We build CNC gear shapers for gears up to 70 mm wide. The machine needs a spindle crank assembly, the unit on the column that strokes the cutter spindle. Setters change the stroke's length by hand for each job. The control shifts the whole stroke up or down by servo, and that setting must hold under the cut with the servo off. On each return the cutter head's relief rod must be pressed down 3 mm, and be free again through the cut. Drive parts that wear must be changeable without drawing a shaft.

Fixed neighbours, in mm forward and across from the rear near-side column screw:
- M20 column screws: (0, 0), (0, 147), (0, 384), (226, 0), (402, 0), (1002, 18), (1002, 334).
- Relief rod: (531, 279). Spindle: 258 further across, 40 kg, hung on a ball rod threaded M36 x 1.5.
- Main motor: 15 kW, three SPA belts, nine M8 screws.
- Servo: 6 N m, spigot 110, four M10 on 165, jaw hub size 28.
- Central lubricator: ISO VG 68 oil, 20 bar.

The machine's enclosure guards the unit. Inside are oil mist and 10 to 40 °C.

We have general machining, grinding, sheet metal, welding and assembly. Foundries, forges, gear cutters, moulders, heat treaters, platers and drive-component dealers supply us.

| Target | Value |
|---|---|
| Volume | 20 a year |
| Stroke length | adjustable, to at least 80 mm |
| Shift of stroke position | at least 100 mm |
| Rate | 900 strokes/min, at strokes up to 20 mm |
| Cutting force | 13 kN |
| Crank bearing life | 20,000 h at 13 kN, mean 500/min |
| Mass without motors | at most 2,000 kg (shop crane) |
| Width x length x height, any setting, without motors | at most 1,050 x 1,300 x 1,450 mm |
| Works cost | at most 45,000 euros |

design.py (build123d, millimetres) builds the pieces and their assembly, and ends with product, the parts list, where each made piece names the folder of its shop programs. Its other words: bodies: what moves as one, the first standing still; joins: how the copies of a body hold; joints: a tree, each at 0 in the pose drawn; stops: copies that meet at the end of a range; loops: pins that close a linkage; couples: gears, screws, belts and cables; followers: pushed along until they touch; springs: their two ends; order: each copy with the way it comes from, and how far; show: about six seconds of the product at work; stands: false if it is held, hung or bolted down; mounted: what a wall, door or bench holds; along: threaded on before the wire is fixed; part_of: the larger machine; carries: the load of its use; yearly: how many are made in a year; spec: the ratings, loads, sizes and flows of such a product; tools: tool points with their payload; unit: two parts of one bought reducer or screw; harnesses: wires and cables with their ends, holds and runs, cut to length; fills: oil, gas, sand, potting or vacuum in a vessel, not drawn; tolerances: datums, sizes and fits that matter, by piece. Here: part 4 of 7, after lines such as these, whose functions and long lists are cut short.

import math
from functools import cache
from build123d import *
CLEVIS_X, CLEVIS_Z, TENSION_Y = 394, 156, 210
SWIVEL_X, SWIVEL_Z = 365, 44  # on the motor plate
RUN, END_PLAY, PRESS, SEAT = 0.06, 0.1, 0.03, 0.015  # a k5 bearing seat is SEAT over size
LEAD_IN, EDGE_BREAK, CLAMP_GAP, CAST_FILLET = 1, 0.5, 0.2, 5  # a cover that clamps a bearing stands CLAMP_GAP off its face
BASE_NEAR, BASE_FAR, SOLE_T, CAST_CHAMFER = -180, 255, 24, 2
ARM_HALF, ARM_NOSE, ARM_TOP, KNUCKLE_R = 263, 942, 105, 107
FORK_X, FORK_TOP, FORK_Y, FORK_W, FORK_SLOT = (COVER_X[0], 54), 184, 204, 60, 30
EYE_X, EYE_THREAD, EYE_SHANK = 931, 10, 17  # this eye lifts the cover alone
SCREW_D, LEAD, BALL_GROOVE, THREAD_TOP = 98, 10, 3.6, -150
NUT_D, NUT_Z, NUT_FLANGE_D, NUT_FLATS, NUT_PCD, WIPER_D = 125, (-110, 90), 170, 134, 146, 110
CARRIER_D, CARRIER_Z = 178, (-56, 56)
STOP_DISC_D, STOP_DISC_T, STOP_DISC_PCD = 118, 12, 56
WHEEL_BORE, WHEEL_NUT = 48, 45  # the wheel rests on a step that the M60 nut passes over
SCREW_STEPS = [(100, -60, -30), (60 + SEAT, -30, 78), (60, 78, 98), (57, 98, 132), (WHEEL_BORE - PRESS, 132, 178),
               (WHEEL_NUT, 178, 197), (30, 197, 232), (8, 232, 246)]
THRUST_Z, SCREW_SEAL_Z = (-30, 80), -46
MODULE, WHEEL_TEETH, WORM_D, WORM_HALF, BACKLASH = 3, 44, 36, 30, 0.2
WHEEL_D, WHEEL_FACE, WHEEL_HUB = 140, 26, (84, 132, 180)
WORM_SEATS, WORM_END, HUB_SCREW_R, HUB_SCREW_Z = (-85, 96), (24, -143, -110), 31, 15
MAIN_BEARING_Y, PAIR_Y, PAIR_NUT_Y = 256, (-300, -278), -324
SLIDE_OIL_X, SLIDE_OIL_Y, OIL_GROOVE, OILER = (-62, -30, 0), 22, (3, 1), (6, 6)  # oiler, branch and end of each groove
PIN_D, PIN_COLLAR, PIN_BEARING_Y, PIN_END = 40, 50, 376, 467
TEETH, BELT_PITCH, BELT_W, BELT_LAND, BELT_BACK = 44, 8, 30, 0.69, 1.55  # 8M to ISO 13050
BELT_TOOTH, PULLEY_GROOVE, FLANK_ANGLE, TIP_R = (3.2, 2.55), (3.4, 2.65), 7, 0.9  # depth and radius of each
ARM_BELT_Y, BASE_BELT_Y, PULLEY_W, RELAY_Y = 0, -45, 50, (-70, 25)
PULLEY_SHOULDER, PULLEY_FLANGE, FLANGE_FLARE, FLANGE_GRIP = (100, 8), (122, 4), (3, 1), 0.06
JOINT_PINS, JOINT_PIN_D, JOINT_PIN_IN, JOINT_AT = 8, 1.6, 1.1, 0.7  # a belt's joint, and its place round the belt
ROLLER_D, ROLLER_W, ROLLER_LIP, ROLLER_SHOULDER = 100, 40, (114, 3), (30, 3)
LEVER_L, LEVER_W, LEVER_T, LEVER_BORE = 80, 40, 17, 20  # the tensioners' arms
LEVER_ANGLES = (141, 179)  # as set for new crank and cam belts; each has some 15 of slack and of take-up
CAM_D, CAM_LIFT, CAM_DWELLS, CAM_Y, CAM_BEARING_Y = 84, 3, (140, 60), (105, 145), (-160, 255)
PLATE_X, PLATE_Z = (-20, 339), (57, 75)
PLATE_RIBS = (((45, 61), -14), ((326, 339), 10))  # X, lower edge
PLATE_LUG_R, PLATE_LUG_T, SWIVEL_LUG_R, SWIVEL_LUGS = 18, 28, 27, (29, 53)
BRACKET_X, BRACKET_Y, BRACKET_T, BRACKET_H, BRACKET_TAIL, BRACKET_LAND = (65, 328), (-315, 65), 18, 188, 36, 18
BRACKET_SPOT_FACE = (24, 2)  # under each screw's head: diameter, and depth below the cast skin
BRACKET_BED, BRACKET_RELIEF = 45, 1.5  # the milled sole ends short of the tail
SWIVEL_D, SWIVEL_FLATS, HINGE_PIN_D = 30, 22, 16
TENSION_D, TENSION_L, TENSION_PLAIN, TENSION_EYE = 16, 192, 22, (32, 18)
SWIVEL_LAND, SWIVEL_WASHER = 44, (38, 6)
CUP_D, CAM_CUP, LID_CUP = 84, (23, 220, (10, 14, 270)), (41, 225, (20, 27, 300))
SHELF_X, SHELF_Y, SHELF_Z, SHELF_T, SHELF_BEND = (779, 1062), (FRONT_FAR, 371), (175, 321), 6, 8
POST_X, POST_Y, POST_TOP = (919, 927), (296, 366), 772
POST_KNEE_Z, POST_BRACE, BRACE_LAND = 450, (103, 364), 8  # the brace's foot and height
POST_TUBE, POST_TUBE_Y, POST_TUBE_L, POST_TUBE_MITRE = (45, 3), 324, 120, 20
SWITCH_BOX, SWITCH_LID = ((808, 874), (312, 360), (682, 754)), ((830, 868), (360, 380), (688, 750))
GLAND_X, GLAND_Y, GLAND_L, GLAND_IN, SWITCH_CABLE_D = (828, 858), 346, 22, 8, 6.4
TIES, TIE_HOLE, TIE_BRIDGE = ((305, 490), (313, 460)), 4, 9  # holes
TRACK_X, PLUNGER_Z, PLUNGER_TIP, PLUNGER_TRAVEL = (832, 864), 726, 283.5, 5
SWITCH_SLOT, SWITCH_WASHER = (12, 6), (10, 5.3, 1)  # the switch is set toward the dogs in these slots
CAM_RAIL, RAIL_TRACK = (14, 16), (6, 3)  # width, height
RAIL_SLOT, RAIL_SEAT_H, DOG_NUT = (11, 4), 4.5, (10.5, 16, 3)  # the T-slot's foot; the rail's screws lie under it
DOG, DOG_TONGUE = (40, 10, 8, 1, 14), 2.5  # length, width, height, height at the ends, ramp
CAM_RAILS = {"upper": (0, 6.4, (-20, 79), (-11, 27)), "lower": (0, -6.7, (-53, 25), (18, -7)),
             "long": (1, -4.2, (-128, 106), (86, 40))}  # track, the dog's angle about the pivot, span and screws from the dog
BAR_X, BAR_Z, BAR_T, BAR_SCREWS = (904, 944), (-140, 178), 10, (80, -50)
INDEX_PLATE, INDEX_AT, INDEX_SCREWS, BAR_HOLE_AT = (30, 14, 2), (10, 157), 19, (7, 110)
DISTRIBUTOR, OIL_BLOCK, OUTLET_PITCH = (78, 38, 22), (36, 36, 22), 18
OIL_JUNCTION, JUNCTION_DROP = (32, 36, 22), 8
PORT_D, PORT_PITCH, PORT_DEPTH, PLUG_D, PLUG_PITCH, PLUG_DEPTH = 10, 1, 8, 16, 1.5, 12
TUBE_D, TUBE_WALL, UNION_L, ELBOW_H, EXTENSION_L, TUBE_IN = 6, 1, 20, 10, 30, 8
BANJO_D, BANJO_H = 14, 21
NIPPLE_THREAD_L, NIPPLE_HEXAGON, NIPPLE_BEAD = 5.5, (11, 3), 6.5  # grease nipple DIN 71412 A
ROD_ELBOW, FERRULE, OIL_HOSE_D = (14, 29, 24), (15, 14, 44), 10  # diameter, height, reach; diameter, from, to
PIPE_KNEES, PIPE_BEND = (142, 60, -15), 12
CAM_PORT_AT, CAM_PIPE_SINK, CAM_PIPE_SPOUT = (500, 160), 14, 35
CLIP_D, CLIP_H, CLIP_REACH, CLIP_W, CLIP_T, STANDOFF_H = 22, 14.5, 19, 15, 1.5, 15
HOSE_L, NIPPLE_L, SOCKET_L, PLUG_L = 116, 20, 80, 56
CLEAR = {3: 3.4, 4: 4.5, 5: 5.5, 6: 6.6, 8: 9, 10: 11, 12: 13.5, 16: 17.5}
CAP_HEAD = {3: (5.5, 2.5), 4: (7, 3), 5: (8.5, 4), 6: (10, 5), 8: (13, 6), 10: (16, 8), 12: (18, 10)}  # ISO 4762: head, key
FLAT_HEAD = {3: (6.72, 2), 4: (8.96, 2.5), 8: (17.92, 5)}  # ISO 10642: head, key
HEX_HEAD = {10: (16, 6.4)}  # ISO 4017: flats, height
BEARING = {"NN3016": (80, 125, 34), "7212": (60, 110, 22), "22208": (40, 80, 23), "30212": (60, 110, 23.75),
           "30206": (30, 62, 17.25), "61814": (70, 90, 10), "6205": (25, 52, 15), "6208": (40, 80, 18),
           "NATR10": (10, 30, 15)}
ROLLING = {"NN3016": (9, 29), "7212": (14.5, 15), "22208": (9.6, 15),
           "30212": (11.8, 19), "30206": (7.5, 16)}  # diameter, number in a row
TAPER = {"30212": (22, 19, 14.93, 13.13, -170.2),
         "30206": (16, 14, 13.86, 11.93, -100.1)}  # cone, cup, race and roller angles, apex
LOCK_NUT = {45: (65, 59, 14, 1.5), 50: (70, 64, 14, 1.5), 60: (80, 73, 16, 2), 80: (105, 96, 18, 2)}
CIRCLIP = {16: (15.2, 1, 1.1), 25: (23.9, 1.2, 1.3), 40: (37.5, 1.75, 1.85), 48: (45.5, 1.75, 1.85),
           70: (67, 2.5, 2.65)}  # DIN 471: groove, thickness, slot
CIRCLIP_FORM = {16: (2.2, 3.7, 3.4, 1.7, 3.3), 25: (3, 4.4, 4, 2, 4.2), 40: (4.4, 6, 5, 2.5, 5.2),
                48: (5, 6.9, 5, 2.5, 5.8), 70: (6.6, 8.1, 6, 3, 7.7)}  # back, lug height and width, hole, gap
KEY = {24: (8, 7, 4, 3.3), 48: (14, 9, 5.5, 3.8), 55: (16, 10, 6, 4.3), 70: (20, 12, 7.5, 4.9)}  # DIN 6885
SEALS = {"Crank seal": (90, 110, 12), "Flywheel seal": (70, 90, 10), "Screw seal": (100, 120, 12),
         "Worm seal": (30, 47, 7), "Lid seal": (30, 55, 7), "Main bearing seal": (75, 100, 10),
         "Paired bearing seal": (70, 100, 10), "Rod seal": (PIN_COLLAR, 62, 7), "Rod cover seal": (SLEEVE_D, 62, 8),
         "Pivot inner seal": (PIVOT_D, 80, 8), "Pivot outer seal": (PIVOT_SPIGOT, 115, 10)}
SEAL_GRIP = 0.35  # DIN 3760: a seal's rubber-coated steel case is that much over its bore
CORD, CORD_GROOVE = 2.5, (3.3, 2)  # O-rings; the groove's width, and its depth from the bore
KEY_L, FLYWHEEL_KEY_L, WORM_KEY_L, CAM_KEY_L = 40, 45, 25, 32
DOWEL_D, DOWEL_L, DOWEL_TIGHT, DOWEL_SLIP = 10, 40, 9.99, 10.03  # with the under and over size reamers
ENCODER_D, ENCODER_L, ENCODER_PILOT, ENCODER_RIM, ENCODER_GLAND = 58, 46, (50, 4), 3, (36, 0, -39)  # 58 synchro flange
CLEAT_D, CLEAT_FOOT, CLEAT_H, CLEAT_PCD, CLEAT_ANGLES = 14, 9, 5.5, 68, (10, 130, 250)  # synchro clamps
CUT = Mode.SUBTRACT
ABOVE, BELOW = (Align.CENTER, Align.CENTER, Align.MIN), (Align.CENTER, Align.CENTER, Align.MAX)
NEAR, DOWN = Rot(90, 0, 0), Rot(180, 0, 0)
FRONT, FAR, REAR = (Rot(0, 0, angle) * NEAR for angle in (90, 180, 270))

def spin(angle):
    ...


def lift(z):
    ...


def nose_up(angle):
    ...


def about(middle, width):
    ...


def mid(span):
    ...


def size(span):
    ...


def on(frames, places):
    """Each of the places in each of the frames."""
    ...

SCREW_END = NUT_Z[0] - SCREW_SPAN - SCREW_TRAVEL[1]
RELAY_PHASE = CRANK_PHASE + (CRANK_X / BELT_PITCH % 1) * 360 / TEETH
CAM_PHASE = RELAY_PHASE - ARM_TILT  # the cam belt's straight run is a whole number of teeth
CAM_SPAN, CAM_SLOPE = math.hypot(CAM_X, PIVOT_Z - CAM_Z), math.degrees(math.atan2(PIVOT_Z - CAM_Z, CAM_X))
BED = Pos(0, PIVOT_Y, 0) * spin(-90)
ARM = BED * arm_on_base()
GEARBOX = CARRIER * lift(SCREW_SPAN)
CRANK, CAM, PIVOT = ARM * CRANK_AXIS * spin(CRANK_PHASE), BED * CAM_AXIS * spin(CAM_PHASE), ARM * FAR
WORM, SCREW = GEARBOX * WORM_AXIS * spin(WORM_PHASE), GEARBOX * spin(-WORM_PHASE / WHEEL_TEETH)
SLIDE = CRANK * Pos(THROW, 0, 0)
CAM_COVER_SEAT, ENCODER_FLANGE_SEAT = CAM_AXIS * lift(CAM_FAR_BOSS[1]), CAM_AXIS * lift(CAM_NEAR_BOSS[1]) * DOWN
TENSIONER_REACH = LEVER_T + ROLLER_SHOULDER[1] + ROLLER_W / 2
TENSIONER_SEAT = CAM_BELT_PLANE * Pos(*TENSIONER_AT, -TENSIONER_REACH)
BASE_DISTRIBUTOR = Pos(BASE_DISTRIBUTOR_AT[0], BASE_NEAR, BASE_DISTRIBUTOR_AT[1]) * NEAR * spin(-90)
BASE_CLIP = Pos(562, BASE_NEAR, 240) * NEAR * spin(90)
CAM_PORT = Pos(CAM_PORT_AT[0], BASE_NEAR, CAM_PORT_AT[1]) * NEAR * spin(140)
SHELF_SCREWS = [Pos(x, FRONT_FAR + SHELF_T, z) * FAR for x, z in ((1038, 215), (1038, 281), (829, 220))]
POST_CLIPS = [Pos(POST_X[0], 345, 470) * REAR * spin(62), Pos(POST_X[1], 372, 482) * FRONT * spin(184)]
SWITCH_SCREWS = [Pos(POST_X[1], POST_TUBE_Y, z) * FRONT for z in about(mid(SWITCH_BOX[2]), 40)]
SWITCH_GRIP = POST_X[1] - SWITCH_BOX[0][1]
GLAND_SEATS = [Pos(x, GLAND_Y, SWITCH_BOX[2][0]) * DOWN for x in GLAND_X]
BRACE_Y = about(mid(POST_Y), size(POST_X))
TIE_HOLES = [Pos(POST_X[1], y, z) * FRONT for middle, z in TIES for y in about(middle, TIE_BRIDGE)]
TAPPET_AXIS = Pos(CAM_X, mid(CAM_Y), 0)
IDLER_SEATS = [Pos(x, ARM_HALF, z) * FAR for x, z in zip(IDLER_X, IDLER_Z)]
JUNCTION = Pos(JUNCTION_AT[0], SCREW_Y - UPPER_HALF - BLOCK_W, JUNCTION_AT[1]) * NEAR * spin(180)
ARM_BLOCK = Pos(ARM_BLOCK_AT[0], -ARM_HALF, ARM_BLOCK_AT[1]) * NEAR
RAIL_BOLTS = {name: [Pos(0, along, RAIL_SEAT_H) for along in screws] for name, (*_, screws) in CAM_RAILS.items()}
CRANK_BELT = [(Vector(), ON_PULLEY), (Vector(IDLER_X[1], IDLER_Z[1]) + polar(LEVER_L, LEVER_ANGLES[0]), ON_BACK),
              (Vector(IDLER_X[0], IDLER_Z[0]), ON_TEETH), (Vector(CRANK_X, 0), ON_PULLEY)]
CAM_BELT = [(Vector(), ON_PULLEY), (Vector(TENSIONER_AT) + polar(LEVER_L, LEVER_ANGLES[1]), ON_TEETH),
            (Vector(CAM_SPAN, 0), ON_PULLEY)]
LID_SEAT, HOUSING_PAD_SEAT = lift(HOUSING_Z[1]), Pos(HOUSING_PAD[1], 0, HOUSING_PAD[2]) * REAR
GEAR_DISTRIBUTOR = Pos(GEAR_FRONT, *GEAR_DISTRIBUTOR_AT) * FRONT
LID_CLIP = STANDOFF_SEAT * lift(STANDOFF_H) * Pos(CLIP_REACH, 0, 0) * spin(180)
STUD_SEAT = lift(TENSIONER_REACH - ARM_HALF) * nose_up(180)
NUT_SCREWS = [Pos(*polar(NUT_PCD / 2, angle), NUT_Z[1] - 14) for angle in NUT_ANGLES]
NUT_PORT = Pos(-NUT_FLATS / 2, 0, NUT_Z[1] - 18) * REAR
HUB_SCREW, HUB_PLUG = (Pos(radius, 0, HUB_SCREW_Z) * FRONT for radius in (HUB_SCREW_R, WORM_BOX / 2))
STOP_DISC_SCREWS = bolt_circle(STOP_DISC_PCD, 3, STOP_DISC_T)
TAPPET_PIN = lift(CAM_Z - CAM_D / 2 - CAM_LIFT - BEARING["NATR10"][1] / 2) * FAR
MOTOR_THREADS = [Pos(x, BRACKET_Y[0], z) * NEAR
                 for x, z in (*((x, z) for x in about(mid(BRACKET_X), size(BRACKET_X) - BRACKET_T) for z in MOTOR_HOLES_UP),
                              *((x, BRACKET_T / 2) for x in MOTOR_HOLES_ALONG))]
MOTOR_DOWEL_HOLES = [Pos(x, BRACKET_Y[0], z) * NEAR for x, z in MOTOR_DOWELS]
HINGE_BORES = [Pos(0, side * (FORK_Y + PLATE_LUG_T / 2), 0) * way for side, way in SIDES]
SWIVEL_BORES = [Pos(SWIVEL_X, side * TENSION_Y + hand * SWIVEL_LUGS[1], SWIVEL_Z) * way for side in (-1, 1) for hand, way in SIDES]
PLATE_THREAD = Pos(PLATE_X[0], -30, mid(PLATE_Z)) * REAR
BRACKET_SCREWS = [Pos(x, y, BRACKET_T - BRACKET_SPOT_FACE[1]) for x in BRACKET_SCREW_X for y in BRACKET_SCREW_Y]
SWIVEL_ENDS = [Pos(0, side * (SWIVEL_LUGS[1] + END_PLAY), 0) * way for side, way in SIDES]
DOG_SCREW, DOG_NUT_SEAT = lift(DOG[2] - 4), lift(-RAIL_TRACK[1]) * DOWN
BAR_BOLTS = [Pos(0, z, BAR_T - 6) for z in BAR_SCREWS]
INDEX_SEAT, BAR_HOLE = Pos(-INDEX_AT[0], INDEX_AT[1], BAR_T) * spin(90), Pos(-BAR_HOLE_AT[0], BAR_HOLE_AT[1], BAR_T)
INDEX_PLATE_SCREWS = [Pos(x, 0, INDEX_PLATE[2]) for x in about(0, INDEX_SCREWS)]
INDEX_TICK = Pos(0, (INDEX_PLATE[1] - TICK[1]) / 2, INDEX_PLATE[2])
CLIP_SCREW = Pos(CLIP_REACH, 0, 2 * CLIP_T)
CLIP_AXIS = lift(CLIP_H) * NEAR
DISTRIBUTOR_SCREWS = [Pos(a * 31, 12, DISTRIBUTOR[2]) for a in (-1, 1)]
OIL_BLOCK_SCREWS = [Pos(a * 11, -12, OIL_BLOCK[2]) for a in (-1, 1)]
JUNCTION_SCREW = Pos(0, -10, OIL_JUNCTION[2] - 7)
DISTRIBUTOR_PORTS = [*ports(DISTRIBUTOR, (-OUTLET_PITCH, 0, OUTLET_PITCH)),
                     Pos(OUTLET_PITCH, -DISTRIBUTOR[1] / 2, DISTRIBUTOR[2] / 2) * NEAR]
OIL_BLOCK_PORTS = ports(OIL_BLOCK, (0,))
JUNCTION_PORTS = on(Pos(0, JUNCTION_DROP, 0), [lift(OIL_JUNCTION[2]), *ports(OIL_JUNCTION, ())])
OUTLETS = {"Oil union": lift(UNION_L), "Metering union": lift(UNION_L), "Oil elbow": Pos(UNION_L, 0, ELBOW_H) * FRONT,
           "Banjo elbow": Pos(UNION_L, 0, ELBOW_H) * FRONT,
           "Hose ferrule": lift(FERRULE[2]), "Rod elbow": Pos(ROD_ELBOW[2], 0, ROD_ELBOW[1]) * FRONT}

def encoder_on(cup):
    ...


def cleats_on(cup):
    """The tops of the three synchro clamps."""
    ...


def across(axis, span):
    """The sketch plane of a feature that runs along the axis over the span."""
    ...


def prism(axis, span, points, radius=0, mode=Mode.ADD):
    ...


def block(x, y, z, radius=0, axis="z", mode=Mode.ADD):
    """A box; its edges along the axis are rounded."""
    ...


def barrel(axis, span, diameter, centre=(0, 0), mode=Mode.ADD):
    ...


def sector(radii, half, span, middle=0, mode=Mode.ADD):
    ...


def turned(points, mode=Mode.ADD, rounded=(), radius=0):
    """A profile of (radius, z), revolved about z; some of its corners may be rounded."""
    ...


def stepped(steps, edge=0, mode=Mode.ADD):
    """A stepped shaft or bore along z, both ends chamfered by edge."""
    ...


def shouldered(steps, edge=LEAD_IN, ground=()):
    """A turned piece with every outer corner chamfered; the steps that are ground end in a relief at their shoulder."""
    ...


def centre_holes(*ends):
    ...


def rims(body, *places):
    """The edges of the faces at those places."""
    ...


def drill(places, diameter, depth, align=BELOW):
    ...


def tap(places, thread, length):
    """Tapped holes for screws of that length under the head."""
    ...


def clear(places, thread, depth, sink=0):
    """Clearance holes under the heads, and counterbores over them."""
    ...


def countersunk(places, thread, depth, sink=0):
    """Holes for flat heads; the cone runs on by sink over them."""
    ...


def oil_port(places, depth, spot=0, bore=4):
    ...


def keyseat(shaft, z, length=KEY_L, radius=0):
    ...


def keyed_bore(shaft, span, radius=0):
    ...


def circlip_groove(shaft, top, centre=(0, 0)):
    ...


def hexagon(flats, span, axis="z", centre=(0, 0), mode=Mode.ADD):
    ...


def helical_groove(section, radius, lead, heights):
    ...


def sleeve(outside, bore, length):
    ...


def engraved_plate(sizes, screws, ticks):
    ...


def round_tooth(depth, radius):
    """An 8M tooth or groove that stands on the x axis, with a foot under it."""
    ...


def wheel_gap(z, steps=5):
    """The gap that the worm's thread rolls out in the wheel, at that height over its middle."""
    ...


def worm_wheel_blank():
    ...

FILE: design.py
def make_worm_wheel():
    """Its throated teeth wrap the worm, and bear on it along a line."""
    sections = [wheel_gap((WHEEL_FACE + 1) * k / 8) for k in range(-4, 5)]
    with BuildPart() as gap:
        loft(sections)
    with BuildPart() as wheel:
        add(worm_wheel_blank())
        with PolarLocations(0, WHEEL_TEETH, 180 / WHEEL_TEETH):
            add(gap.part, mode=CUT)
    return wheel.part


# ---- Motor mount
def motor_plate_casting():
    width, under = about(0, 2 * ARM_HALF), PLATE_Z[0]
    (rear_x, rear_z), (front_x, front_z) = PLATE_RIBS
    with BuildPart() as lug:
        with BuildSketch(across("y", about(0, PLATE_LUG_T))):
            Polygon((-PLATE_LUG_R, mid(PLATE_Z)), (-PLATE_LUG_R, 0), (0, -PLATE_LUG_R), (mid(rear_x), rear_z + 2),
                    (mid(front_x), front_z + 2), (mid(front_x), mid(PLATE_Z)), align=None)
            Circle(PLATE_LUG_R)
        extrude(amount=PLATE_LUG_T)
        fillet(lug.faces().filter_by(Axis.Y).edges().filter_by_position(Axis.Z, -under, under), 3)
    with BuildPart() as plate:
        with BuildSketch(across("y", width)) as section:
            for x, edge in ((PLATE_X, under), *PLATE_RIBS):
                with Locations((x[0], edge)):
                    Rectangle(size(x), PLATE_Z[1] - edge, align=Align.MIN)
            fillet([corner for corner in section.vertices() if corner.Y <= under and corner.X > 0], CAST_FILLET)
        extrude(amount=size(width))
        for side in (-1, 1):
            with Locations((0, side * FORK_Y)):
                add(lug.part)
            for hand in (-1, 1):
                cheek = [side * TENSION_Y + hand * y for y in SWIVEL_LUGS]
                block((mid(front_x), SWIVEL_X), cheek, about(SWIVEL_Z, 2 * SWIVEL_LUG_R))
                barrel("y", cheek, 2 * SWIVEL_LUG_R, (SWIVEL_X, SWIVEL_Z))
    return plate.part


def make_motor_plate():
    with BuildPart() as plate:
        add(motor_plate_casting())
        chamfer(rims(plate.part, lift(PLATE_Z[1])), EDGE_BREAK)
        drill(HINGE_BORES, HINGE_PIN_D, PLATE_LUG_T)
        drill(SWIVEL_BORES, SWIVEL_D, SWIVEL_LUGS[1])
        drill(on(lift(PLATE_Z[1]), BRACKET_SCREWS), 10, BRACKET_T + size(PLATE_Z))
        tap([PLATE_THREAD], 8, 12)
    return plate.part


def motor_bracket_casting():
    face, tail = BRACKET_Y
    with BuildPart() as bracket:
        prism("x", BRACKET_X, [(face, 0), (tail, 0), (tail, BRACKET_TAIL), (face + BRACKET_LAND, BRACKET_H), (face, BRACKET_H)])
        block((BRACKET_X[0] + BRACKET_T, BRACKET_X[1] - BRACKET_T), BRACKET_Y, (BRACKET_T, 2 * BRACKET_H), 6, "y", CUT)
        fillet([e for e in bracket.edges().filter_by(Plane.YZ) if e.center().Z > BRACKET_TAIL and e.center().Y > face + 1], 4)
        chamfer(bracket.edges().filter_by(Axis.Y).group_by(Axis.Z)[0], CAST_CHAMFER)
        block(BRACKET_X, (BRACKET_BED, tail), (0, BRACKET_RELIEF), mode=CUT)
    return bracket.part


def make_motor_bracket():
    with BuildPart() as bracket:
        add(motor_bracket_casting())
        drill(BRACKET_SCREWS, *BRACKET_SPOT_FACE, ABOVE)
        clear(BRACKET_SCREWS, 10, BRACKET_T)
        tap(MOTOR_THREADS, 8, 16)
        drill(MOTOR_DOWEL_HOLES, 6, 14)
    return bracket.part


def make_tension_rod():
    eye, width = TENSION_EYE
    with BuildPart() as rod:
        barrel("z", about(0, eye), eye)
        fillet(rod.edges().filter_by(GeomType.CIRCLE), eye / 2 - 1)  # a turned ball with two flats
        block(about(0, 2 * eye), about(0, width), about(0, 2 * eye), mode=Mode.INTERSECT)
        stepped([(TENSION_D, 0, TENSION_L)], 1.5)
        barrel("y", about(0, width), HINGE_PIN_D, mode=CUT)
        centre_holes(lift(TENSION_L))
    return rod.part


def make_swivel():
    with BuildPart() as swivel:
        barrel("y", about(0, 2 * (SWIVEL_LUGS[1] + END_PLAY)), SWIVEL_D - RUN)
        chamfer(swivel.edges().filter_by(GeomType.CIRCLE), 1)
        for side in (-1, 1):
            block(about(0, SWIVEL_D), about(0, SWIVEL_LAND), (side * SWIVEL_FLATS / 2, side * SWIVEL_D), mode=CUT)
        barrel("z", about(0, SWIVEL_D), TENSION_D + 0.5, mode=CUT)
        tap(SWIVEL_ENDS, 8, 14)
    return swivel.part


def make_swivel_washer():
    diameter, thickness = SWIVEL_WASHER
    with BuildPart() as washer:
        barrel("z", (0, thickness), diameter)
        countersunk([lift(thickness)], 8, thickness)
    return washer.part


def make_hinge_pin():
    with BuildPart() as pin:
        stepped([(HINGE_PIN_D - RUN, -FORK_W - 4, 0), (HINGE_PIN_D + 4, 0, 3)], 0.8)
        centre_holes(lift(-FORK_W - 4) * DOWN)
        circlip_groove(HINGE_PIN_D, -FORK_W - END_PLAY)
    return pin.part


# ---- Switch post and cams
def make_post_channel():
    with BuildPart() as channel:
        block(SHELF_X, (SHELF_Y[0], SHELF_Y[1] + 20), SHELF_Z, SHELF_BEND + SHELF_T, "x")
        block(SHELF_X, (SHELF_Y[0] + SHELF_T, SHELF_Y[1] + 20), (SHELF_Z[0] + SHELF_T, SHELF_Z[1] - SHELF_T), SHELF_BEND, "x", CUT)
        block(SHELF_X, (SHELF_Y[1], SHELF_Y[1] + 20), SHELF_Z, mode=CUT)
        clear(SHELF_SCREWS, 8, SHELF_T)
    return channel.part


def switch_slots():
    with BuildSketch() as slots:
        with Locations(*[(screw.position.Y, screw.position.Z) for screw in SWITCH_SCREWS]):
            SlotOverall(*SWITCH_SLOT)
    return slots.sketch


def make_post():
    toe, shelf = SHELF_Y[0] + SHELF_T, SHELF_Z[1]
    with BuildPart() as post:
        prism("x", POST_X, [(toe + SHELF_BEND, shelf), (POST_Y[1], shelf), (POST_Y[1], POST_TOP), (POST_Y[0], POST_TOP),
                            (POST_Y[0], POST_KNEE_Z), (toe, shelf + SHELF_BEND)])
        drill(on(POST_CLIPS, [CLIP_SCREW]), 6, 12)
        drill(TIE_HOLES, TIE_HOLE, size(POST_X))
        extrude(across("x", POST_X) * switch_slots(), amount=size(POST_X), mode=CUT)
    return post.part


def make_post_brace():
    x, z, (foot, rise) = POST_X[1], SHELF_Z[1], POST_BRACE
    with BuildPart() as brace:
        prism("y", BRACE_Y, [(x, z), (x + foot, z), (x + foot, z + BRACE_LAND), (x + BRACE_LAND, z + rise), (x, z + rise)])
    return brace.part


def make_post_gusset():
    y0, (z0, z1), cope = SHELF_Y[0] + SHELF_T, about(mid(SHELF_Z), size(SHELF_Z) - 2 * SHELF_T), 10
    with BuildPart() as gusset:
        prism("x", POST_X, [(y0 + cope, z0), (POST_Y[1], z0), (POST_Y[1], z1), (y0 + cope, z1), (y0, z1 - cope), (y0, z0 + cope)])
    return gusset.part


def make_post_tube():
    width, wall = POST_TUBE
    x, z = POST_X[0] - width / 2, (POST_TOP - POST_TUBE_L, POST_TOP)
    with BuildPart() as tube:
        block(about(x, width), about(POST_TUBE_Y, width), z, wall + 1)
        block(about(x, width - 2 * wall), about(POST_TUBE_Y, width - 2 * wall), z, 1, mode=CUT)
        split(bisect_by=Plane(Pos(POST_X[0], 0, POST_TOP) * nose_up(POST_TUBE_MITRE)), keep=Keep.BOTTOM)
        drill(SWITCH_SCREWS, SWITCH_SLOT[0], SWITCH_GRIP)
    return tube.part


def cam_rail(name):
    """It lies along its plunger's arc; the dog is slid along its T-slot, and clamps the lips against a nut."""
    (width, height), (track, lips), (slot, depth), (_, _, span, _) = CAM_RAIL, RAIL_TRACK, RAIL_SLOT, CAM_RAILS[name]
    with BuildPart() as rail:
        block(about(0, width), span, (0, height))
        block(about(0, track), span, (height - lips, height), mode=CUT)
        block(about(0, slot), span, (height - lips - depth, height - lips), mode=CUT)
        clear(RAIL_BOLTS[name], 4, height, height)
    return rail.part


def make_upper_cam_rail():
    return cam_rail("upper")


def make_lower_cam_rail():
    return cam_rail("lower")


def make_long_cam_rail():
    return cam_rail("long")


def dog_blank():
    length, width, height, toe, ramp = DOG
    half = [(length / 2, -DOG_TONGUE), (length / 2, toe), (length / 2 - ramp, height)]
    with BuildPart() as blank:
        prism("x", about(0, width), [*half, *((-y, z) for y, z in reversed(half))])
    return blank.part


def make_trip_dog():
    length, width, height, *_ = DOG
    with BuildPart() as dog:
        add(dog_blank())
        for side in (-1, 1):
            block((side * (RAIL_TRACK[0] / 2 - END_PLAY), side * width), about(0, length), (-DOG_TONGUE, 0), mode=CUT)
        clear([DOG_SCREW], 3, height, height)
    return dog.part


def make_dog_nut():
    with BuildPart() as nut:
        Box(*DOG_NUT, align=ABOVE)
        fillet(nut.edges().filter_by(Axis.Z), 2)
        drill([DOWN], 3, DOG_NUT[2])
    return nut.part


def make_upright_bar():
    with BuildPart() as bar:
        block(about(0, size(BAR_X)), BAR_Z, (0, BAR_T))
        clear(BAR_BOLTS, 6, BAR_T, BAR_T)
        drill(on(INDEX_SEAT, INDEX_PLATE_SCREWS), 3, 2 * BAR_T)
        drill([BAR_HOLE], 5, BAR_T)
    return bar.part


def make_index_plate():
    """Its mark shows the stroke position on the machine's scale."""
    return engraved_plate(INDEX_PLATE, INDEX_PLATE_SCREWS, [INDEX_TICK])


# ---- Oil lines
def manifold(box, openings, screws):
    length, width, height = box
    with BuildPart() as body:
        block(about(0, length), about(0, width), (0, height))
        barrel("x", about(0, length), 5, (0, height / 2), CUT)
        oil_port(openings, width / 2)
        clear(screws, 5, height)
    return body.part


def make_oil_distributor():
    return manifold(DISTRIBUTOR, DISTRIBUTOR_PORTS, DISTRIBUTOR_SCREWS)


def make_oil_block():
    return manifold(OIL_BLOCK, OIL_BLOCK_PORTS, OIL_BLOCK_SCREWS)


def make_oil_junction():
    length, width, height = OIL_JUNCTION
    with BuildPart() as body:
        block(about(0, length), about(0, width), (0, height))
        barrel("x", about(0, length), PORT_D - PORT_PITCH, (JUNCTION_DROP, height / 2), CUT)
        drill(JUNCTION_PORTS[:1], PORT_D - PORT_PITCH, PORT_DEPTH + 4)
        drill(JUNCTION_PORTS, PORT_D, PORT_DEPTH + 1)
        clear([JUNCTION_SCREW], 5, height, height)
    return body.part


def oil_pipe_route():
    top = (JUNCTION * JUNCTION_PORTS[2] * Pos(UNION_L - TUBE_IN, 0, ELBOW_H)).position
    foot = (ARM_BLOCK * OIL_BLOCK_PORTS[0] * lift(UNION_L - TUBE_IN)).position
    over, upper, lower = PIPE_KNEES
    return [top, Vector(top.X, top.Y, over), Vector(top.X, foot.Y, over), Vector(top.X, foot.Y, upper),
            Vector(foot.X, foot.Y, lower), foot]


def cam_pipe_route():
    start = (CAM_PORT * lift(-CAM_PIPE_SINK)).position
    return [start, *(Vector(start.X + reach, mid(CAM_Y), start.Z) for reach in (0, CAM_PIPE_SPOUT))]


def bent_pipe(route):
    with BuildPart() as pipe:
        with BuildLine() as path:
            FilletPolyline(*route, radius=PIPE_BEND)
        with BuildSketch(Plane(origin=route[0], z_dir=route[0] - route[1])):
            Circle(TUBE_D / 2)
            Circle(TUBE_D / 2 - TUBE_WALL, mode=CUT)
        sweep(path=path.line)
    return pipe.part


def make_oil_pipe():
    return bent_pipe(oil_pipe_route())


def make_cam_oil_pipe():
    """It drips on the relief cam, and so oils the roller and the tappet."""
    return bent_pipe(cam_pipe_route())


# ---- Bought parts
def make_cap_screw(thread, length):
    head, key = CAP_HEAD[thread]
    with BuildPart() as screw:
        stepped([(thread, -length, 0), (head, 0, thread)], min(thread / 10, 0.6))
        hexagon(key, (0.45 * thread, thread), mode=CUT)
    return screw.part


def make_flat_screw(thread, length):
    head, key = FLAT_HEAD[thread]
    with BuildPart() as screw:
        turned([(0, -length), (thread / 2, -length), (thread / 2, (thread - head) / 2), (head / 2, 0), (0, 0)])
        hexagon(key, (-0.4 * thread, 0), mode=CUT)
    return screw.part


def make_set_screw(thread, length):
    with BuildPart() as screw:
        stepped([(thread, -length, 0)], 0.6)
        hexagon(thread / 2, (-0.65 * thread, 0), mode=CUT)
    return screw.part


def make_hex_bolt(thread, length):
    flats, head = HEX_HEAD[thread]
    with BuildPart() as bolt:
        add(make_nut(thread, flats, head))
        stepped([(thread, -length, 0), (thread + 2, 0, head)], 0.6)
    return bolt.part


def make_nut(thread, flats, height, collar=0):
    with BuildPart() as nut:
        hexagon(flats, (0, height))
        stepped([(flats * 1.16, 0, height)], flats * 0.08, Mode.INTERSECT)
        if collar:
            barrel("z", (height, height + collar), flats - 1)
        barrel("z", (0, height + collar), thread, mode=CUT)
    return nut.part


def make_washer(outside, bore, thickness):
    with BuildPart() as washer:
        barrel("z", (0, thickness), outside)
        barrel("z", (0, thickness), bore, mode=CUT)
    return washer.part


def make_dowel(length=DOWEL_L):
    with BuildPart() as pin:
        stepped([(DOWEL_D + SEAT, 0, length)], 0.8)
    return pin.part


def make_cord(bore):
    """The O-ring that seals a spigot in that bore."""
    with BuildPart() as ring:
        Torus(bore / 2 - CORD_GROOVE[1] + CORD / 2, CORD / 2)
    return ring.part


def make_key(shaft, length=KEY_L):
    width, height, _, _ = KEY[shaft]
    with BuildPart() as key:
        with BuildSketch():
            SlotOverall(length, width)
        extrude(amount=height)
        chamfer(key.edges().filter_by(Plane.XY), EDGE_BREAK)
    return key.part


def make_circlip(shaft):
    (groove, thickness, _), (back, lug, width, hole, gap) = CIRCLIP[shaft], CIRCLIP_FORM[shaft]
    inner, aside = groove / 2, (gap + width) / 2
    with BuildPart() as clip:
        with BuildSketch():
            with Locations((0, 0.2 * back)):
                Circle(inner + 0.8 * back)
            with Locations((0, -0.6 * inner)), GridLocations(2 * aside, 0, 2, 1):
                Rectangle(width, inner + lug, align=(Align.CENTER, Align.MAX))
            Circle(inner + lug, mode=Mode.INTERSECT)
            Circle(inner, mode=CUT)
            Rectangle(gap, inner + 2 * lug, align=(Align.CENTER, Align.MAX), mode=CUT)
            with Locations((0, -math.sqrt((inner + lug - hole) ** 2 - aside ** 2))), GridLocations(2 * aside, 0, 2, 1):
                Circle(hole / 2, mode=CUT)
        extrude(amount=thickness)
    return clip.part


def make_lock_nut(thread):
    outside, face, width, _ = LOCK_NUT[thread]
    with BuildPart() as nut:
        turned([(thread / 2, 0), (face / 2, 0), (outside / 2, 2), (outside / 2, width), (thread / 2, width)])
        with PolarLocations(outside / 2, 4):
            Box(6, 7, width, align=ABOVE, mode=CUT)
    return nut.part


def ball_track(number, play=0):
    """A ball bearing's inner ring with its groove; the band of balls that runs in it goes with the outer ring."""
    bore, outside, width = BEARING[number]
    ring, groove = (bore + share * (outside - bore) + 2 * play for share in (0.32, 0.27))
    low, high = about(width / 2, width / 3 - 2 * play)
    return [(ring, 0, low), (groove, low, high), (ring, high, width)]


def make_inner_ring(number):
    bore, _, width = BEARING[number]
    with BuildPart() as ring:
        stepped(ball_track(number))
        barrel("z", (0, width), bore, mode=CUT)
    return ring.part


def make_outer_ring(number):
    bore, outside, width = BEARING[number]
    with BuildPart() as ring:
        barrel("z", (0, width), outside)
        drill([DOWN, lift(width)], bore + 0.7 * (outside - bore), 0.3)
        stepped(ball_track(number, 0.04), mode=CUT)
    return ring.part


def roller_race(play):
    """The track roller's inner ring with its needles, between its side washers."""
    bore, outside, width = BEARING["NATR10"]
    washer, needles, cheek = 0.77 * outside + play, (bore + outside) / 2 + play, 1.5 + play
    return [(washer, 0, cheek), (needles, cheek, width - cheek), (washer, width - cheek, width)]


def make_roller_inner_ring():
    bore, _, width = BEARING["NATR10"]
    with BuildPart() as ring:
        stepped(roller_race(0))
        barrel("z", (0, width), bore, mode=CUT)
    return ring.part


def make_roller_outer_ring():
    _, outside, width = BEARING["NATR10"]
    with BuildPart() as ring:
        stepped([(outside, 0.5, width - 0.5)], 0.6)
        stepped(roller_race(RUN), mode=CUT)
    return ring.part


def rolling(number):
    """Bore and outside radius, width, pitch radius, and the size and number of the rolling elements."""
    bore, outside, width = BEARING[number]
    return bore / 2, outside / 2, width, (bore + outside) / 4, *ROLLING[number]


def make_cup(number):
    outside, (_, width, race, _, apex) = rolling(number)[1], TAPER[number]
    back, front = (0.04 + (z - apex) * math.tan(math.radians(race)) for z in (0, width))
    with BuildPart() as cup:
        turned([(back, 0), (outside - 1, 0), (outside, 1), (outside, width), (front, width)])
    return cup.part


def make_cone(number):
    (bore, _, top, pitch, roller, count), (width, _, race, lean, apex) = rolling(number), TAPER[number]
    low, high, length, taper = top - 0.87 * width, top - 0.19 * width, 0.68 * width, math.tan(math.radians(race - lean))
    small, large = ((z - apex) * math.tan(math.radians(2 * lean - race)) + 0.05 for z in (low, high))
    reach = (mid((low, high)) - apex) / math.cos(math.radians(lean))
    cage = list(zip(about(pitch + 0.2 * roller, 0.82 * width * math.tan(math.radians(lean))),
                    about(mid((low, high)), 0.82 * width)))
    with BuildPart() as cone:
        turned([*cage, *((r - 0.12 * roller, z) for r, z in reversed(cage))])
        with Locations(*[spin(360 * k / count) * lift(apex) * Rot(0, lean, 0) * lift(reach) for k in range(count)]):
            Cone(*(taper * end for end in about(reach, length)), length)
        turned([(bore, top - width), (small + 0.12 * roller, top - width), (small + 0.12 * roller, low), (small, low),
                (large, high), (large + 0.35 * roller, high), (large + 0.35 * roller, top), (bore, top)])
    return cone.part


def make_main_bearing_outer_ring():
    _, outside, width, pitch, roller, _ = rolling("NN3016")
    return sleeve(2 * outside, 2 * pitch + roller + 0.1, width)


def make_main_bearing_inner_ring():
    bore, _, width, pitch, roller, count = rolling("NN3016")
    with BuildPart() as ring:
        barrel("z", (0, width), 2 * pitch - 0.6 * roller)
        barrel("z", about(width / 2, 0.9 * width), 2 * pitch + 0.24 * roller)
        with Locations(lift(width / 4), lift(3 * width / 4)), PolarLocations(pitch, count):
            Cylinder(roller / 2, 0.33 * width)
        barrel("z", (0, width), 2 * bore, mode=CUT)
    return ring.part

def make_paired_bearing_outer_ring():
    _, outside, width, pitch, ball, _ = rolling("7212")
    back, front = pitch + 0.2 * ball, pitch + 0.47 * ball
    with BuildPart() as ring:
        turned([(back, 0), (outside, 0), (outside, width), (front, width), (front, width / 2), (back, width / 2)])
        chamfer(ring.edges().filter_by(GeomType.CIRCLE).group_by(SortBy.RADIUS)[-1], 1.5)
        with Locations(lift(width / 2)):
            Torus(pitch, 0.52 * ball, mode=CUT)
    return ring.part


def make_paired_bearing_inner_ring():
    bore, _, width, pitch, ball, count = rolling("7212")
    with BuildPart() as ring:
        sector((bore, pitch - 0.3 * ball), 180, (0, width))
        sector(about(pitch, 0.24 * ball), 180, about(width / 2, 0.86 * width))
        with Locations(lift(width / 2)), PolarLocations(pitch, count):
            Sphere(ball / 2)
    return ring.part


def rod_bearing_race():
    _, _, width, pitch, roller, _ = rolling("22208")
    return math.hypot(pitch + roller / 2, 0.44 * width)


def make_rod_bearing_outer_ring():
    _, outside, width = BEARING["22208"]
    with BuildPart() as ring:
        stepped([(outside, 0, width)], 1.1)
        with Locations(lift(width / 2)):
            Sphere(rod_bearing_race() + 0.1, mode=CUT)
    return ring.part


def make_rod_bearing_inner_ring():
    bore, _, width, pitch, roller, count = rolling("22208")
    with BuildPart() as ring:
        with Locations(lift(0.27 * width), lift(0.73 * width)), PolarLocations(pitch, count):
            Cylinder(roller / 2, 0.36 * width)
        with Locations(lift(width / 2)):
            Cylinder(pitch + 0.15 * roller, 0.14 * width)
            Sphere(rod_bearing_race(), mode=Mode.INTERSECT)
        barrel("z", (0, width), 2 * pitch - 0.8 * roller)
        barrel("z", (0, width), 2 * bore, mode=CUT)
    return ring.part


def make_seal(shaft, outside, width):
    r, depth = shaft / 2, (outside + SEAL_GRIP - shaft) / 2
    with BuildPart() as seal:
        turned([(r + a * depth, b * width)
                for a, b in ((0.25, 0), (1, 0), (1, 1), (0.72, 1), (0.72, 0.28), (0.4, 0.28), (0.4, 0.95), (0.25, 0.95), (0, 0.76),
                             (0, 0.68), (0.25, 0.28))])
    return seal.part


def make_ball_screw():
    with BuildSketch(Plane.XZ) as track:
        with Locations((SCREW_D / 2 + 1, 0)):
            Circle(BALL_GROOVE)
    with BuildPart() as screw:
        with Locations(lift(SCREW_END)):
            Cylinder(SCREW_D / 2, THREAD_TOP - SCREW_END, align=ABOVE, rotation=(0, 0, 37))
        helical_groove(track.sketch, SCREW_D / 2 + 1, LEAD, range(THREAD_TOP + 2, int(SCREW_END) - 2 * LEAD, -LEAD))
        shouldered([(90, THREAD_TOP - LEAD_IN, SCREW_STEPS[0][1]), *SCREW_STEPS])
        keyseat(WHEEL_BORE, mid(SCREW_STEPS[4][1:]))
        tap(on(lift(SCREW_END) * DOWN, STOP_DISC_SCREWS), 10, 30)
    return screw.part


def make_ball_nut():
    with BuildPart() as nut:
        stepped([(NUT_D - PRESS, NUT_Z[0], CARRIER_Z[1]), (NUT_FLANGE_D, CARRIER_Z[1], NUT_Z[1])], 1)
        block(about(0, NUT_FLATS), about(0, NUT_FLANGE_D + 2), NUT_Z, mode=Mode.INTERSECT)
        stepped([(SCREW_D + RUN, NUT_Z[0], NUT_Z[1] - 6), (WIPER_D, NUT_Z[1] - 6, NUT_Z[1])], mode=CUT)
        clear(NUT_SCREWS, 12, 20, 14)
        oil_port([NUT_PORT], 20)
        drill([Pos(0, -NUT_PCD / 2, NUT_Z[1])], 8, 12)
    return nut.part


def make_wiper():
    return sleeve(WIPER_D, SCREW_D + 0.2, 9)


def make_stop_disc():
    with BuildPart() as disc:
        stepped([(STOP_DISC_D, 0, STOP_DISC_T)], 1)
        clear(STOP_DISC_SCREWS, 10, STOP_DISC_T)
    return disc.part


def belt_line(wheels, offset=0):
    """The closed line round a belt's wheels, that far outside its cords."""
    runs = []
    for (a, first), (b, second) in zip(wheels, [*wheels[1:], wheels[0]]):
        out = (b - a).normalized().rotate(Axis.Z, -math.degrees(math.acos((first - second) / (b - a).length)))
        runs.append((a + out * (first + offset), b + out * (second + offset)))
    with BuildLine() as line:
        for (start, end), (following, _) in zip(runs, [*runs[1:], runs[0]]):
            Line(start, end)
            TangentArc(end, following, tangent=end - start)
    return line.wire()


def belt_teeth(wheels):
    return round(belt_line(wheels).length / BELT_PITCH)


def tooth_places(wheels, groove):
    """A belt's teeth, counted from the relay pulley's groove at that angle."""
    cords, count = belt_line(wheels), belt_teeth(wheels)
    first = (groove - math.degrees(math.atan2((cords @ 0).Y, (cords @ 0).X))) * TEETH / 360 % 1
    return [Plane(cords @ at, x_dir=cords % at).location * Pos(0, BELT_LAND) for at in ((first + k) / count for k in range(count))]


def make_belt(wheels, teeth):
    """Its ends interlock, and are closed by pins through the teeth: it is threaded in with all shafts in place."""
    tooth, first = round_tooth(*BELT_TOOTH), round(JOINT_AT * len(teeth))
    with BuildSketch() as pinned:
        add(tooth)
        with Locations((0, JOINT_PIN_IN)):
            Circle(JOINT_PIN_D / 2, mode=CUT)  # the pins come with the belt, and only their holes are drawn
    with BuildPart() as belt:
        with BuildSketch(Plane.XY.offset(-BELT_W / 2)):
            make_face(belt_line(wheels, BELT_BACK).edges())
            make_face(belt_line(wheels, -BELT_LAND).edges(), mode=CUT)
            with Locations(*teeth[first:first + JOINT_PINS]):
                add(pinned.sketch)
            with Locations(*teeth[:first], *teeth[first + JOINT_PINS:]):
                add(tooth)
        extrude(amount=BELT_W)
    return belt.part


def make_encoder():
    with BuildPart() as case:
        stepped([(ENCODER_D, -ENCODER_L, -2 * ENCODER_RIM), (ENCODER_D - 6, -2 * ENCODER_RIM, -ENCODER_RIM),
                 (ENCODER_D, -ENCODER_RIM, 0), (ENCODER_PILOT[0] - PRESS, 0, ENCODER_PILOT[1])], 0.5)
        barrel("x", (0, ENCODER_GLAND[0]), 10, (0, ENCODER_GLAND[2]))
        barrel("z", (-20, ENCODER_PILOT[1]), 6 + RUN, mode=CUT)
    return case.part


def make_synchro_clamp():
    """Its lip presses the encoder's rim on to the cup."""
    with BuildPart() as cleat:
        stepped([(CLEAT_FOOT, CLAMP_GAP - CLEAT_H, ENCODER_RIM - CLEAT_H), (CLEAT_D, ENCODER_RIM - CLEAT_H, 0)], 0.3)
        clear([Location()], 4, CLEAT_H)
    return cleat.part


def make_encoder_shaft():
    with BuildPart() as shaft:
        stepped([(6, -20 + END_PLAY, 14)], 0.3)
    return shaft.part


def make_encoder_coupling():
    waves = [(24 if k % 2 else 19, 11 + k, 12 + k) for k in range(9)]
    with BuildPart() as coupling:
        stepped([(25, 0, 11), *waves, (25, 20, 32)], 0.5)
        stepped([(6, 0, 11), (16, 11, 21), (8, 21, 32)], mode=CUT)
    return coupling.part


def make_jaw_hub():
    with BuildPart() as hub:
        barrel("z", (0, 35), 65)
        for angle in range(0, 360, 90):
            sector((17, 32), 14, (35, 52), angle + 45)
        keyed_bore(WORM_END[0], (0, 35))
        drill([HUB_SCREW * lift(2)], 8, 18)
    return hub.part


def make_eye_bolt():
    with BuildPart() as bolt:
        stepped([(EYE_THREAD, -EYE_SHANK, 0), (25, 0, 8)], 1)
        with Locations(lift(24) * NEAR):
            Torus(17.5, 5)
    return bolt.part


def make_limit_switch():
    with BuildPart() as switch:
        block(*SWITCH_BOX, 5, "y")
        block(*SWITCH_LID, 4, "y")
        block(SWITCH_BOX[0], (PLUNGER_TIP + 7, SWITCH_BOX[1][0]), about(PLUNGER_Z, 30), 5, "y")
        for x in TRACK_X:
            barrel("y", (PLUNGER_TIP, PLUNGER_TIP + 25 + PLUNGER_TRAVEL), 10 + RUN, (x, PLUNGER_Z), CUT)
        drill(GLAND_SEATS, PLUG_D, 2 * GLAND_IN)
        drill(SWITCH_SCREWS, 5, SWITCH_GRIP + 15)
    return switch.part


def make_cable_gland():
    with BuildPart() as gland:
        stepped([(PLUG_D, -GLAND_IN, 0), (PLUG_D + 1, 0, GLAND_L)])
        fillet(gland.edges().sort_by(Axis.Z)[-1], 4)
        for span in ((0, 5), (8, 16)):
            hexagon(19, span)
        barrel("z", (-GLAND_IN, GLAND_L), SWITCH_CABLE_D + 0.2, mode=CUT)
    return gland.part


def make_switch_plunger():
    with BuildPart() as plunger:
        barrel("z", (0, 25), 10)
        fillet(plunger.edges().sort_by(Axis.Z)[0], 4)
    return plunger.part


def make_union():
    with BuildPart() as union:
        barrel("z", (-PORT_DEPTH, UNION_L), PORT_D)
        hexagon(13, (0, 5))
        hexagon(12, (UNION_L - 11, UNION_L))
        stepped([(4, -PORT_DEPTH, UNION_L - TUBE_IN), (TUBE_D, UNION_L - TUBE_IN, UNION_L)], mode=CUT)
    return union.part


def make_elbow():
    with BuildPart() as elbow:
        barrel("z", (-PORT_DEPTH, 0), PORT_D)
        block(about(0, 12), about(0, 12), (0, ELBOW_H + 6), 2)
        barrel("x", (0, UNION_L), PORT_D, (0, ELBOW_H))
        hexagon(12, (UNION_L - 11, UNION_L), "x", (0, ELBOW_H))
        barrel("z", (-PORT_DEPTH, ELBOW_H + 3), 4.5, mode=CUT)
        barrel("x", (0, UNION_L), 4, (0, ELBOW_H), CUT)
        barrel("x", (UNION_L - TUBE_IN, UNION_L), TUBE_D, (0, ELBOW_H), CUT)
    return elbow.part


def make_banjo_elbow():
    """Only its hollow screw turns, so it goes in where an elbow has no room to swing."""
    with BuildPart() as banjo:
        shouldered([(PORT_D, -PORT_DEPTH, 0), (BANJO_D, 0, BANJO_H - 4), (BANJO_D - 1, BANJO_H - 4, BANJO_H)], EDGE_BREAK)
        hexagon(5, (BANJO_H - 4, BANJO_H), mode=CUT)
        barrel("x", (0, UNION_L), PORT_D, (0, ELBOW_H))
        hexagon(12, (UNION_L - 11, UNION_L), "x", (0, ELBOW_H))
        barrel("z", (-PORT_DEPTH, ELBOW_H + 3), 4.5, mode=CUT)
        barrel("x", (0, UNION_L), 4, (0, ELBOW_H), CUT)
        barrel("x", (UNION_L - TUBE_IN, UNION_L), TUBE_D, (0, ELBOW_H), CUT)
    return banjo.part


def make_grease_nipple():
    (flats, body), bead = NIPPLE_HEXAGON, NIPPLE_BEAD / 2
    head = [(0, 0), (3, 0), (2.45, 1.4), (2.45, 2.8), (bead, 3.8), (bead, 4.9), (1.6, 7.5), (0, 7.5)]
    with BuildPart() as nipple:
        Cylinder(PORT_D / 2, NIPPLE_THREAD_L, align=BELOW)
        chamfer(nipple.edges().group_by(Axis.Z)[0], 0.6)
        with BuildSketch():
            RegularPolygon(flats / 2, 6, major_radius=False, rotation=30)
        extrude(amount=body)
        turned([(r, body + z) for r, z in head])
        with Locations(lift(body + head[-1][1])):
            Cylinder(1, 1, mode=CUT)
            with Locations(lift(-0.9)):
                Sphere(0.9)  # the ball that closes it
        barrel("z", (-NIPPLE_THREAD_L, body), 2.5, mode=CUT)
    return nipple.part


def make_oiler():
    diameter, length = OILER
    with BuildPart() as oiler:
        stepped([(diameter + PRESS, -length, 0)], 0.3)
        drill([Location()], diameter / 2, 1)
        with Locations(lift(-diameter / 4)):
            Sphere(diameter / 4)  # the ball that closes it
        drill([lift(-length) * DOWN], 4, length - 3.5)
    return oiler.part


def make_rod_elbow():
    body, rise, reach = ROD_ELBOW
    with BuildPart() as elbow:
        with BuildLine() as path:
            FilletPolyline((0, 0, -PORT_DEPTH), (0, 0, rise), (reach, 0, rise), radius=body / 2 + 1)
        with BuildSketch(Plane.XY.offset(-PORT_DEPTH)):
            Circle(body / 2)
            Circle(2, mode=CUT)
        sweep(path=path.line)
        sector((PORT_D / 2, body), 180, (-PORT_DEPTH, 0), mode=CUT)
        with Locations(Location(), OUTLETS["Rod elbow"] * DOWN):
            add(make_nut(PORT_D, 16, 8))
        drill([OUTLETS["Rod elbow"]], TUBE_D, TUBE_IN)
    return elbow.part


def make_breather():
    with BuildPart() as breather:
        stepped([(PORT_D, -PORT_DEPTH, 0), (16, 0, 2 * ELBOW_H)], 1.5)
        barrel("x", (0, UNION_L), PORT_D, (0, ELBOW_H))
        hexagon(14, (UNION_L - 4, UNION_L + 10), "x", (0, ELBOW_H))
        barrel("z", (-PORT_DEPTH, ELBOW_H + 3), 4.5, mode=CUT)
        barrel("x", (0, UNION_L + 10), 4, (0, ELBOW_H), CUT)
    return breather.part


def make_hose_ferrule():
    """Swaged on the oil hose; its standpipe goes into a compression union."""
    with BuildPart() as ferrule:
        shouldered([(TUBE_D, -TUBE_IN, FERRULE[1]), FERRULE], EDGE_BREAK)
        barrel("z", (-TUBE_IN, FERRULE[2]), TUBE_D - 2 * TUBE_WALL, mode=CUT)
    return ferrule.part


def make_extension():
    with BuildPart() as extension:
        barrel("z", (-PORT_DEPTH, 0), PORT_D)
        hexagon(14, (0, EXTENSION_L))
        oil_port([lift(EXTENSION_L)], EXTENSION_L + PORT_DEPTH)
    return extension.part


def make_port_plug():
    with BuildPart() as plug:
        stepped([(PORT_D, -PORT_DEPTH, 0), (14, 0, 3)], 0.5)
        hexagon(5, (-2, 3), mode=CUT)
    return plug.part


def make_screw_plug():
    with BuildPart() as plug:
        stepped([(PLUG_D, -PLUG_DEPTH, 0), (21, 0, 3)], 0.5)
        hexagon(17, (3, 9))
    return plug.part


def make_clip():
    with BuildPart() as clip:
        barrel("y", about(0, CLIP_W), CLIP_D + 2 * CLIP_T, (0, CLIP_H))
        block((0, CLIP_REACH + 7), about(0, CLIP_W), (0, 2 * CLIP_T))
        barrel("y", about(0, CLIP_W), CLIP_D, (0, CLIP_H), CUT)
        clear([CLIP_SCREW], 6, 2 * CLIP_T)
    return clip.part


def make_standoff():
    return sleeve(12, CLEAR[6], STANDOFF_H)


def make_hose():
    with BuildPart() as hose:
        stepped([(CLIP_D, 0, 42), (CLIP_D - 3, 42, HOSE_L - 42), (CLIP_D, HOSE_L - 42, HOSE_L)], 2)
        barrel("z", (0, HOSE_L), 8, mode=CUT)
    return hose.part


def make_hose_nipple():
    with BuildPart() as nipple:
        stepped([(8, -NIPPLE_L, 0), (12, 0, NIPPLE_L)], 0.5)
        hexagon(17, (2, 12))
        barrel("z", about(0, 2 * NIPPLE_L), 6, mode=CUT)
    return nipple.part


def make_cable_socket():
    with BuildPart() as socket:
        stepped([(14, -SOCKET_L, 12 - SOCKET_L), (CLIP_D, 12 - SOCKET_L, 0), (20, 0, 10)], 1)
    return socket.part


def make_cable_plug():
    with BuildPart() as plug:
        stepped([(27, 0, 16), (CLIP_D, 16, PLUG_L - 12), (16, PLUG_L - 12, PLUG_L)], 1)
        barrel("z", (0, 11), 20, mode=CUT)
    return plug.part


# ---- Where each copy stands, body by body
def height(number):
    return BEARING[number][2]


def lip_out(name, z=0):
    """The place of a seal that ends at that height; its lip looks outward, keeps dirt out and lets spent lubricant by."""
    return lift(z - SEALS[name][2])


def beneath(z, shaft):
    """A circlip's place under a face at that height."""
    return lift(z - CIRCLIP[shaft][1])


def flanges(span):
    """The places of a pulley's two flanges."""
    return [lift(span[0] + PULLEY_SHOULDER[1]) * DOWN, lift(span[1] - PULLEY_SHOULDER[1])]


CAM_ENCODER = BED * ENCODER_FLANGE_SEAT * encoder_on(CAM_CUP)
SCREW_ENCODER = GEARBOX * LID_SEAT * encoder_on(LID_CUP)
CAM_CLEATS, LID_CLEATS = on(BED * ENCODER_FLANGE_SEAT, cleats_on(CAM_CUP)), on(GEARBOX * LID_SEAT, cleats_on(LID_CUP))
COUPLING = lift(ENCODER_PILOT[1] + 1)
CAM_SOCKET, SCREW_SOCKET = BED * BASE_CLIP * CLIP_AXIS * lift(48), GEARBOX * LID_CLIP * CLIP_AXIS * lift(12)
TENSIONERS = [ARM * IDLER_SEATS[1] * STUD_SEAT * spin(LEVER_ANGLES[0]), BED * TENSIONER_SEAT * spin(LEVER_ANGLES[1])]
ROLLERS = [ARM * IDLER_SEATS[0] * lift(-ARM_HALF), *on(TENSIONERS, [Pos(LEVER_L, 0, TENSIONER_REACH) * DOWN])]
ROLLER_BEARINGS = [lift(-ROLLER_W / 2), lift(ROLLER_W / 2 - height("6205"))]
CRANK_BELT_TEETH, CAM_BELT_TEETH = tooth_places(CRANK_BELT, -RELAY_PHASE), tooth_places(CAM_BELT, CAM_SLOPE - CAM_PHASE)
CAM_BEARINGS = [CAM * lift(y) for y in CAM_BEARING_Y]
RELAY_BEARINGS = on(PIVOT, [lift(RELAY_Y[0]), lift(RELAY_Y[1] - height("61814"))])
PAIR_BEARINGS = on(CRANK * lift(PAIR_Y[1]), [DOWN, Location()])  # back to back
THRUST_BEARINGS = on(GEARBOX, [lift(THRUST_Z[0] + height("30212")) * DOWN, lift(THRUST_Z[1] - height("30212"))])
WORM_BEARINGS = on(WORM, [lift(WORM_SEATS[0]), lift(WORM_SEATS[1]) * DOWN])
MAIN_BEARING, PIN_BEARING = CRANK * lift(MAIN_BEARING_Y), SLIDE * lift(PIN_BEARING_Y)
GUIDE = BED * TAPPET_AXIS
TAPPET = GUIDE * lift(CAM_LIFT)
TAPPET_ROLLER = TAPPET * TAPPET_PIN * lift(-height("NATR10") / 2)
STOP_DISC = SCREW * lift(SCREW_END) * DOWN
PLUNGERS = [BED * Pos(x, PLUNGER_TIP, PLUNGER_Z) * FAR for x in TRACK_X]
BASE_OIL, GEAR_OIL = (on(frame, DISTRIBUTOR_PORTS) for frame in (BED * BASE_DISTRIBUTOR, GEARBOX * GEAR_DISTRIBUTOR))
ARM_OIL, JUNCTION_OIL = on(ARM * ARM_BLOCK, OIL_BLOCK_PORTS), on(ARM * JUNCTION, JUNCTION_PORTS)
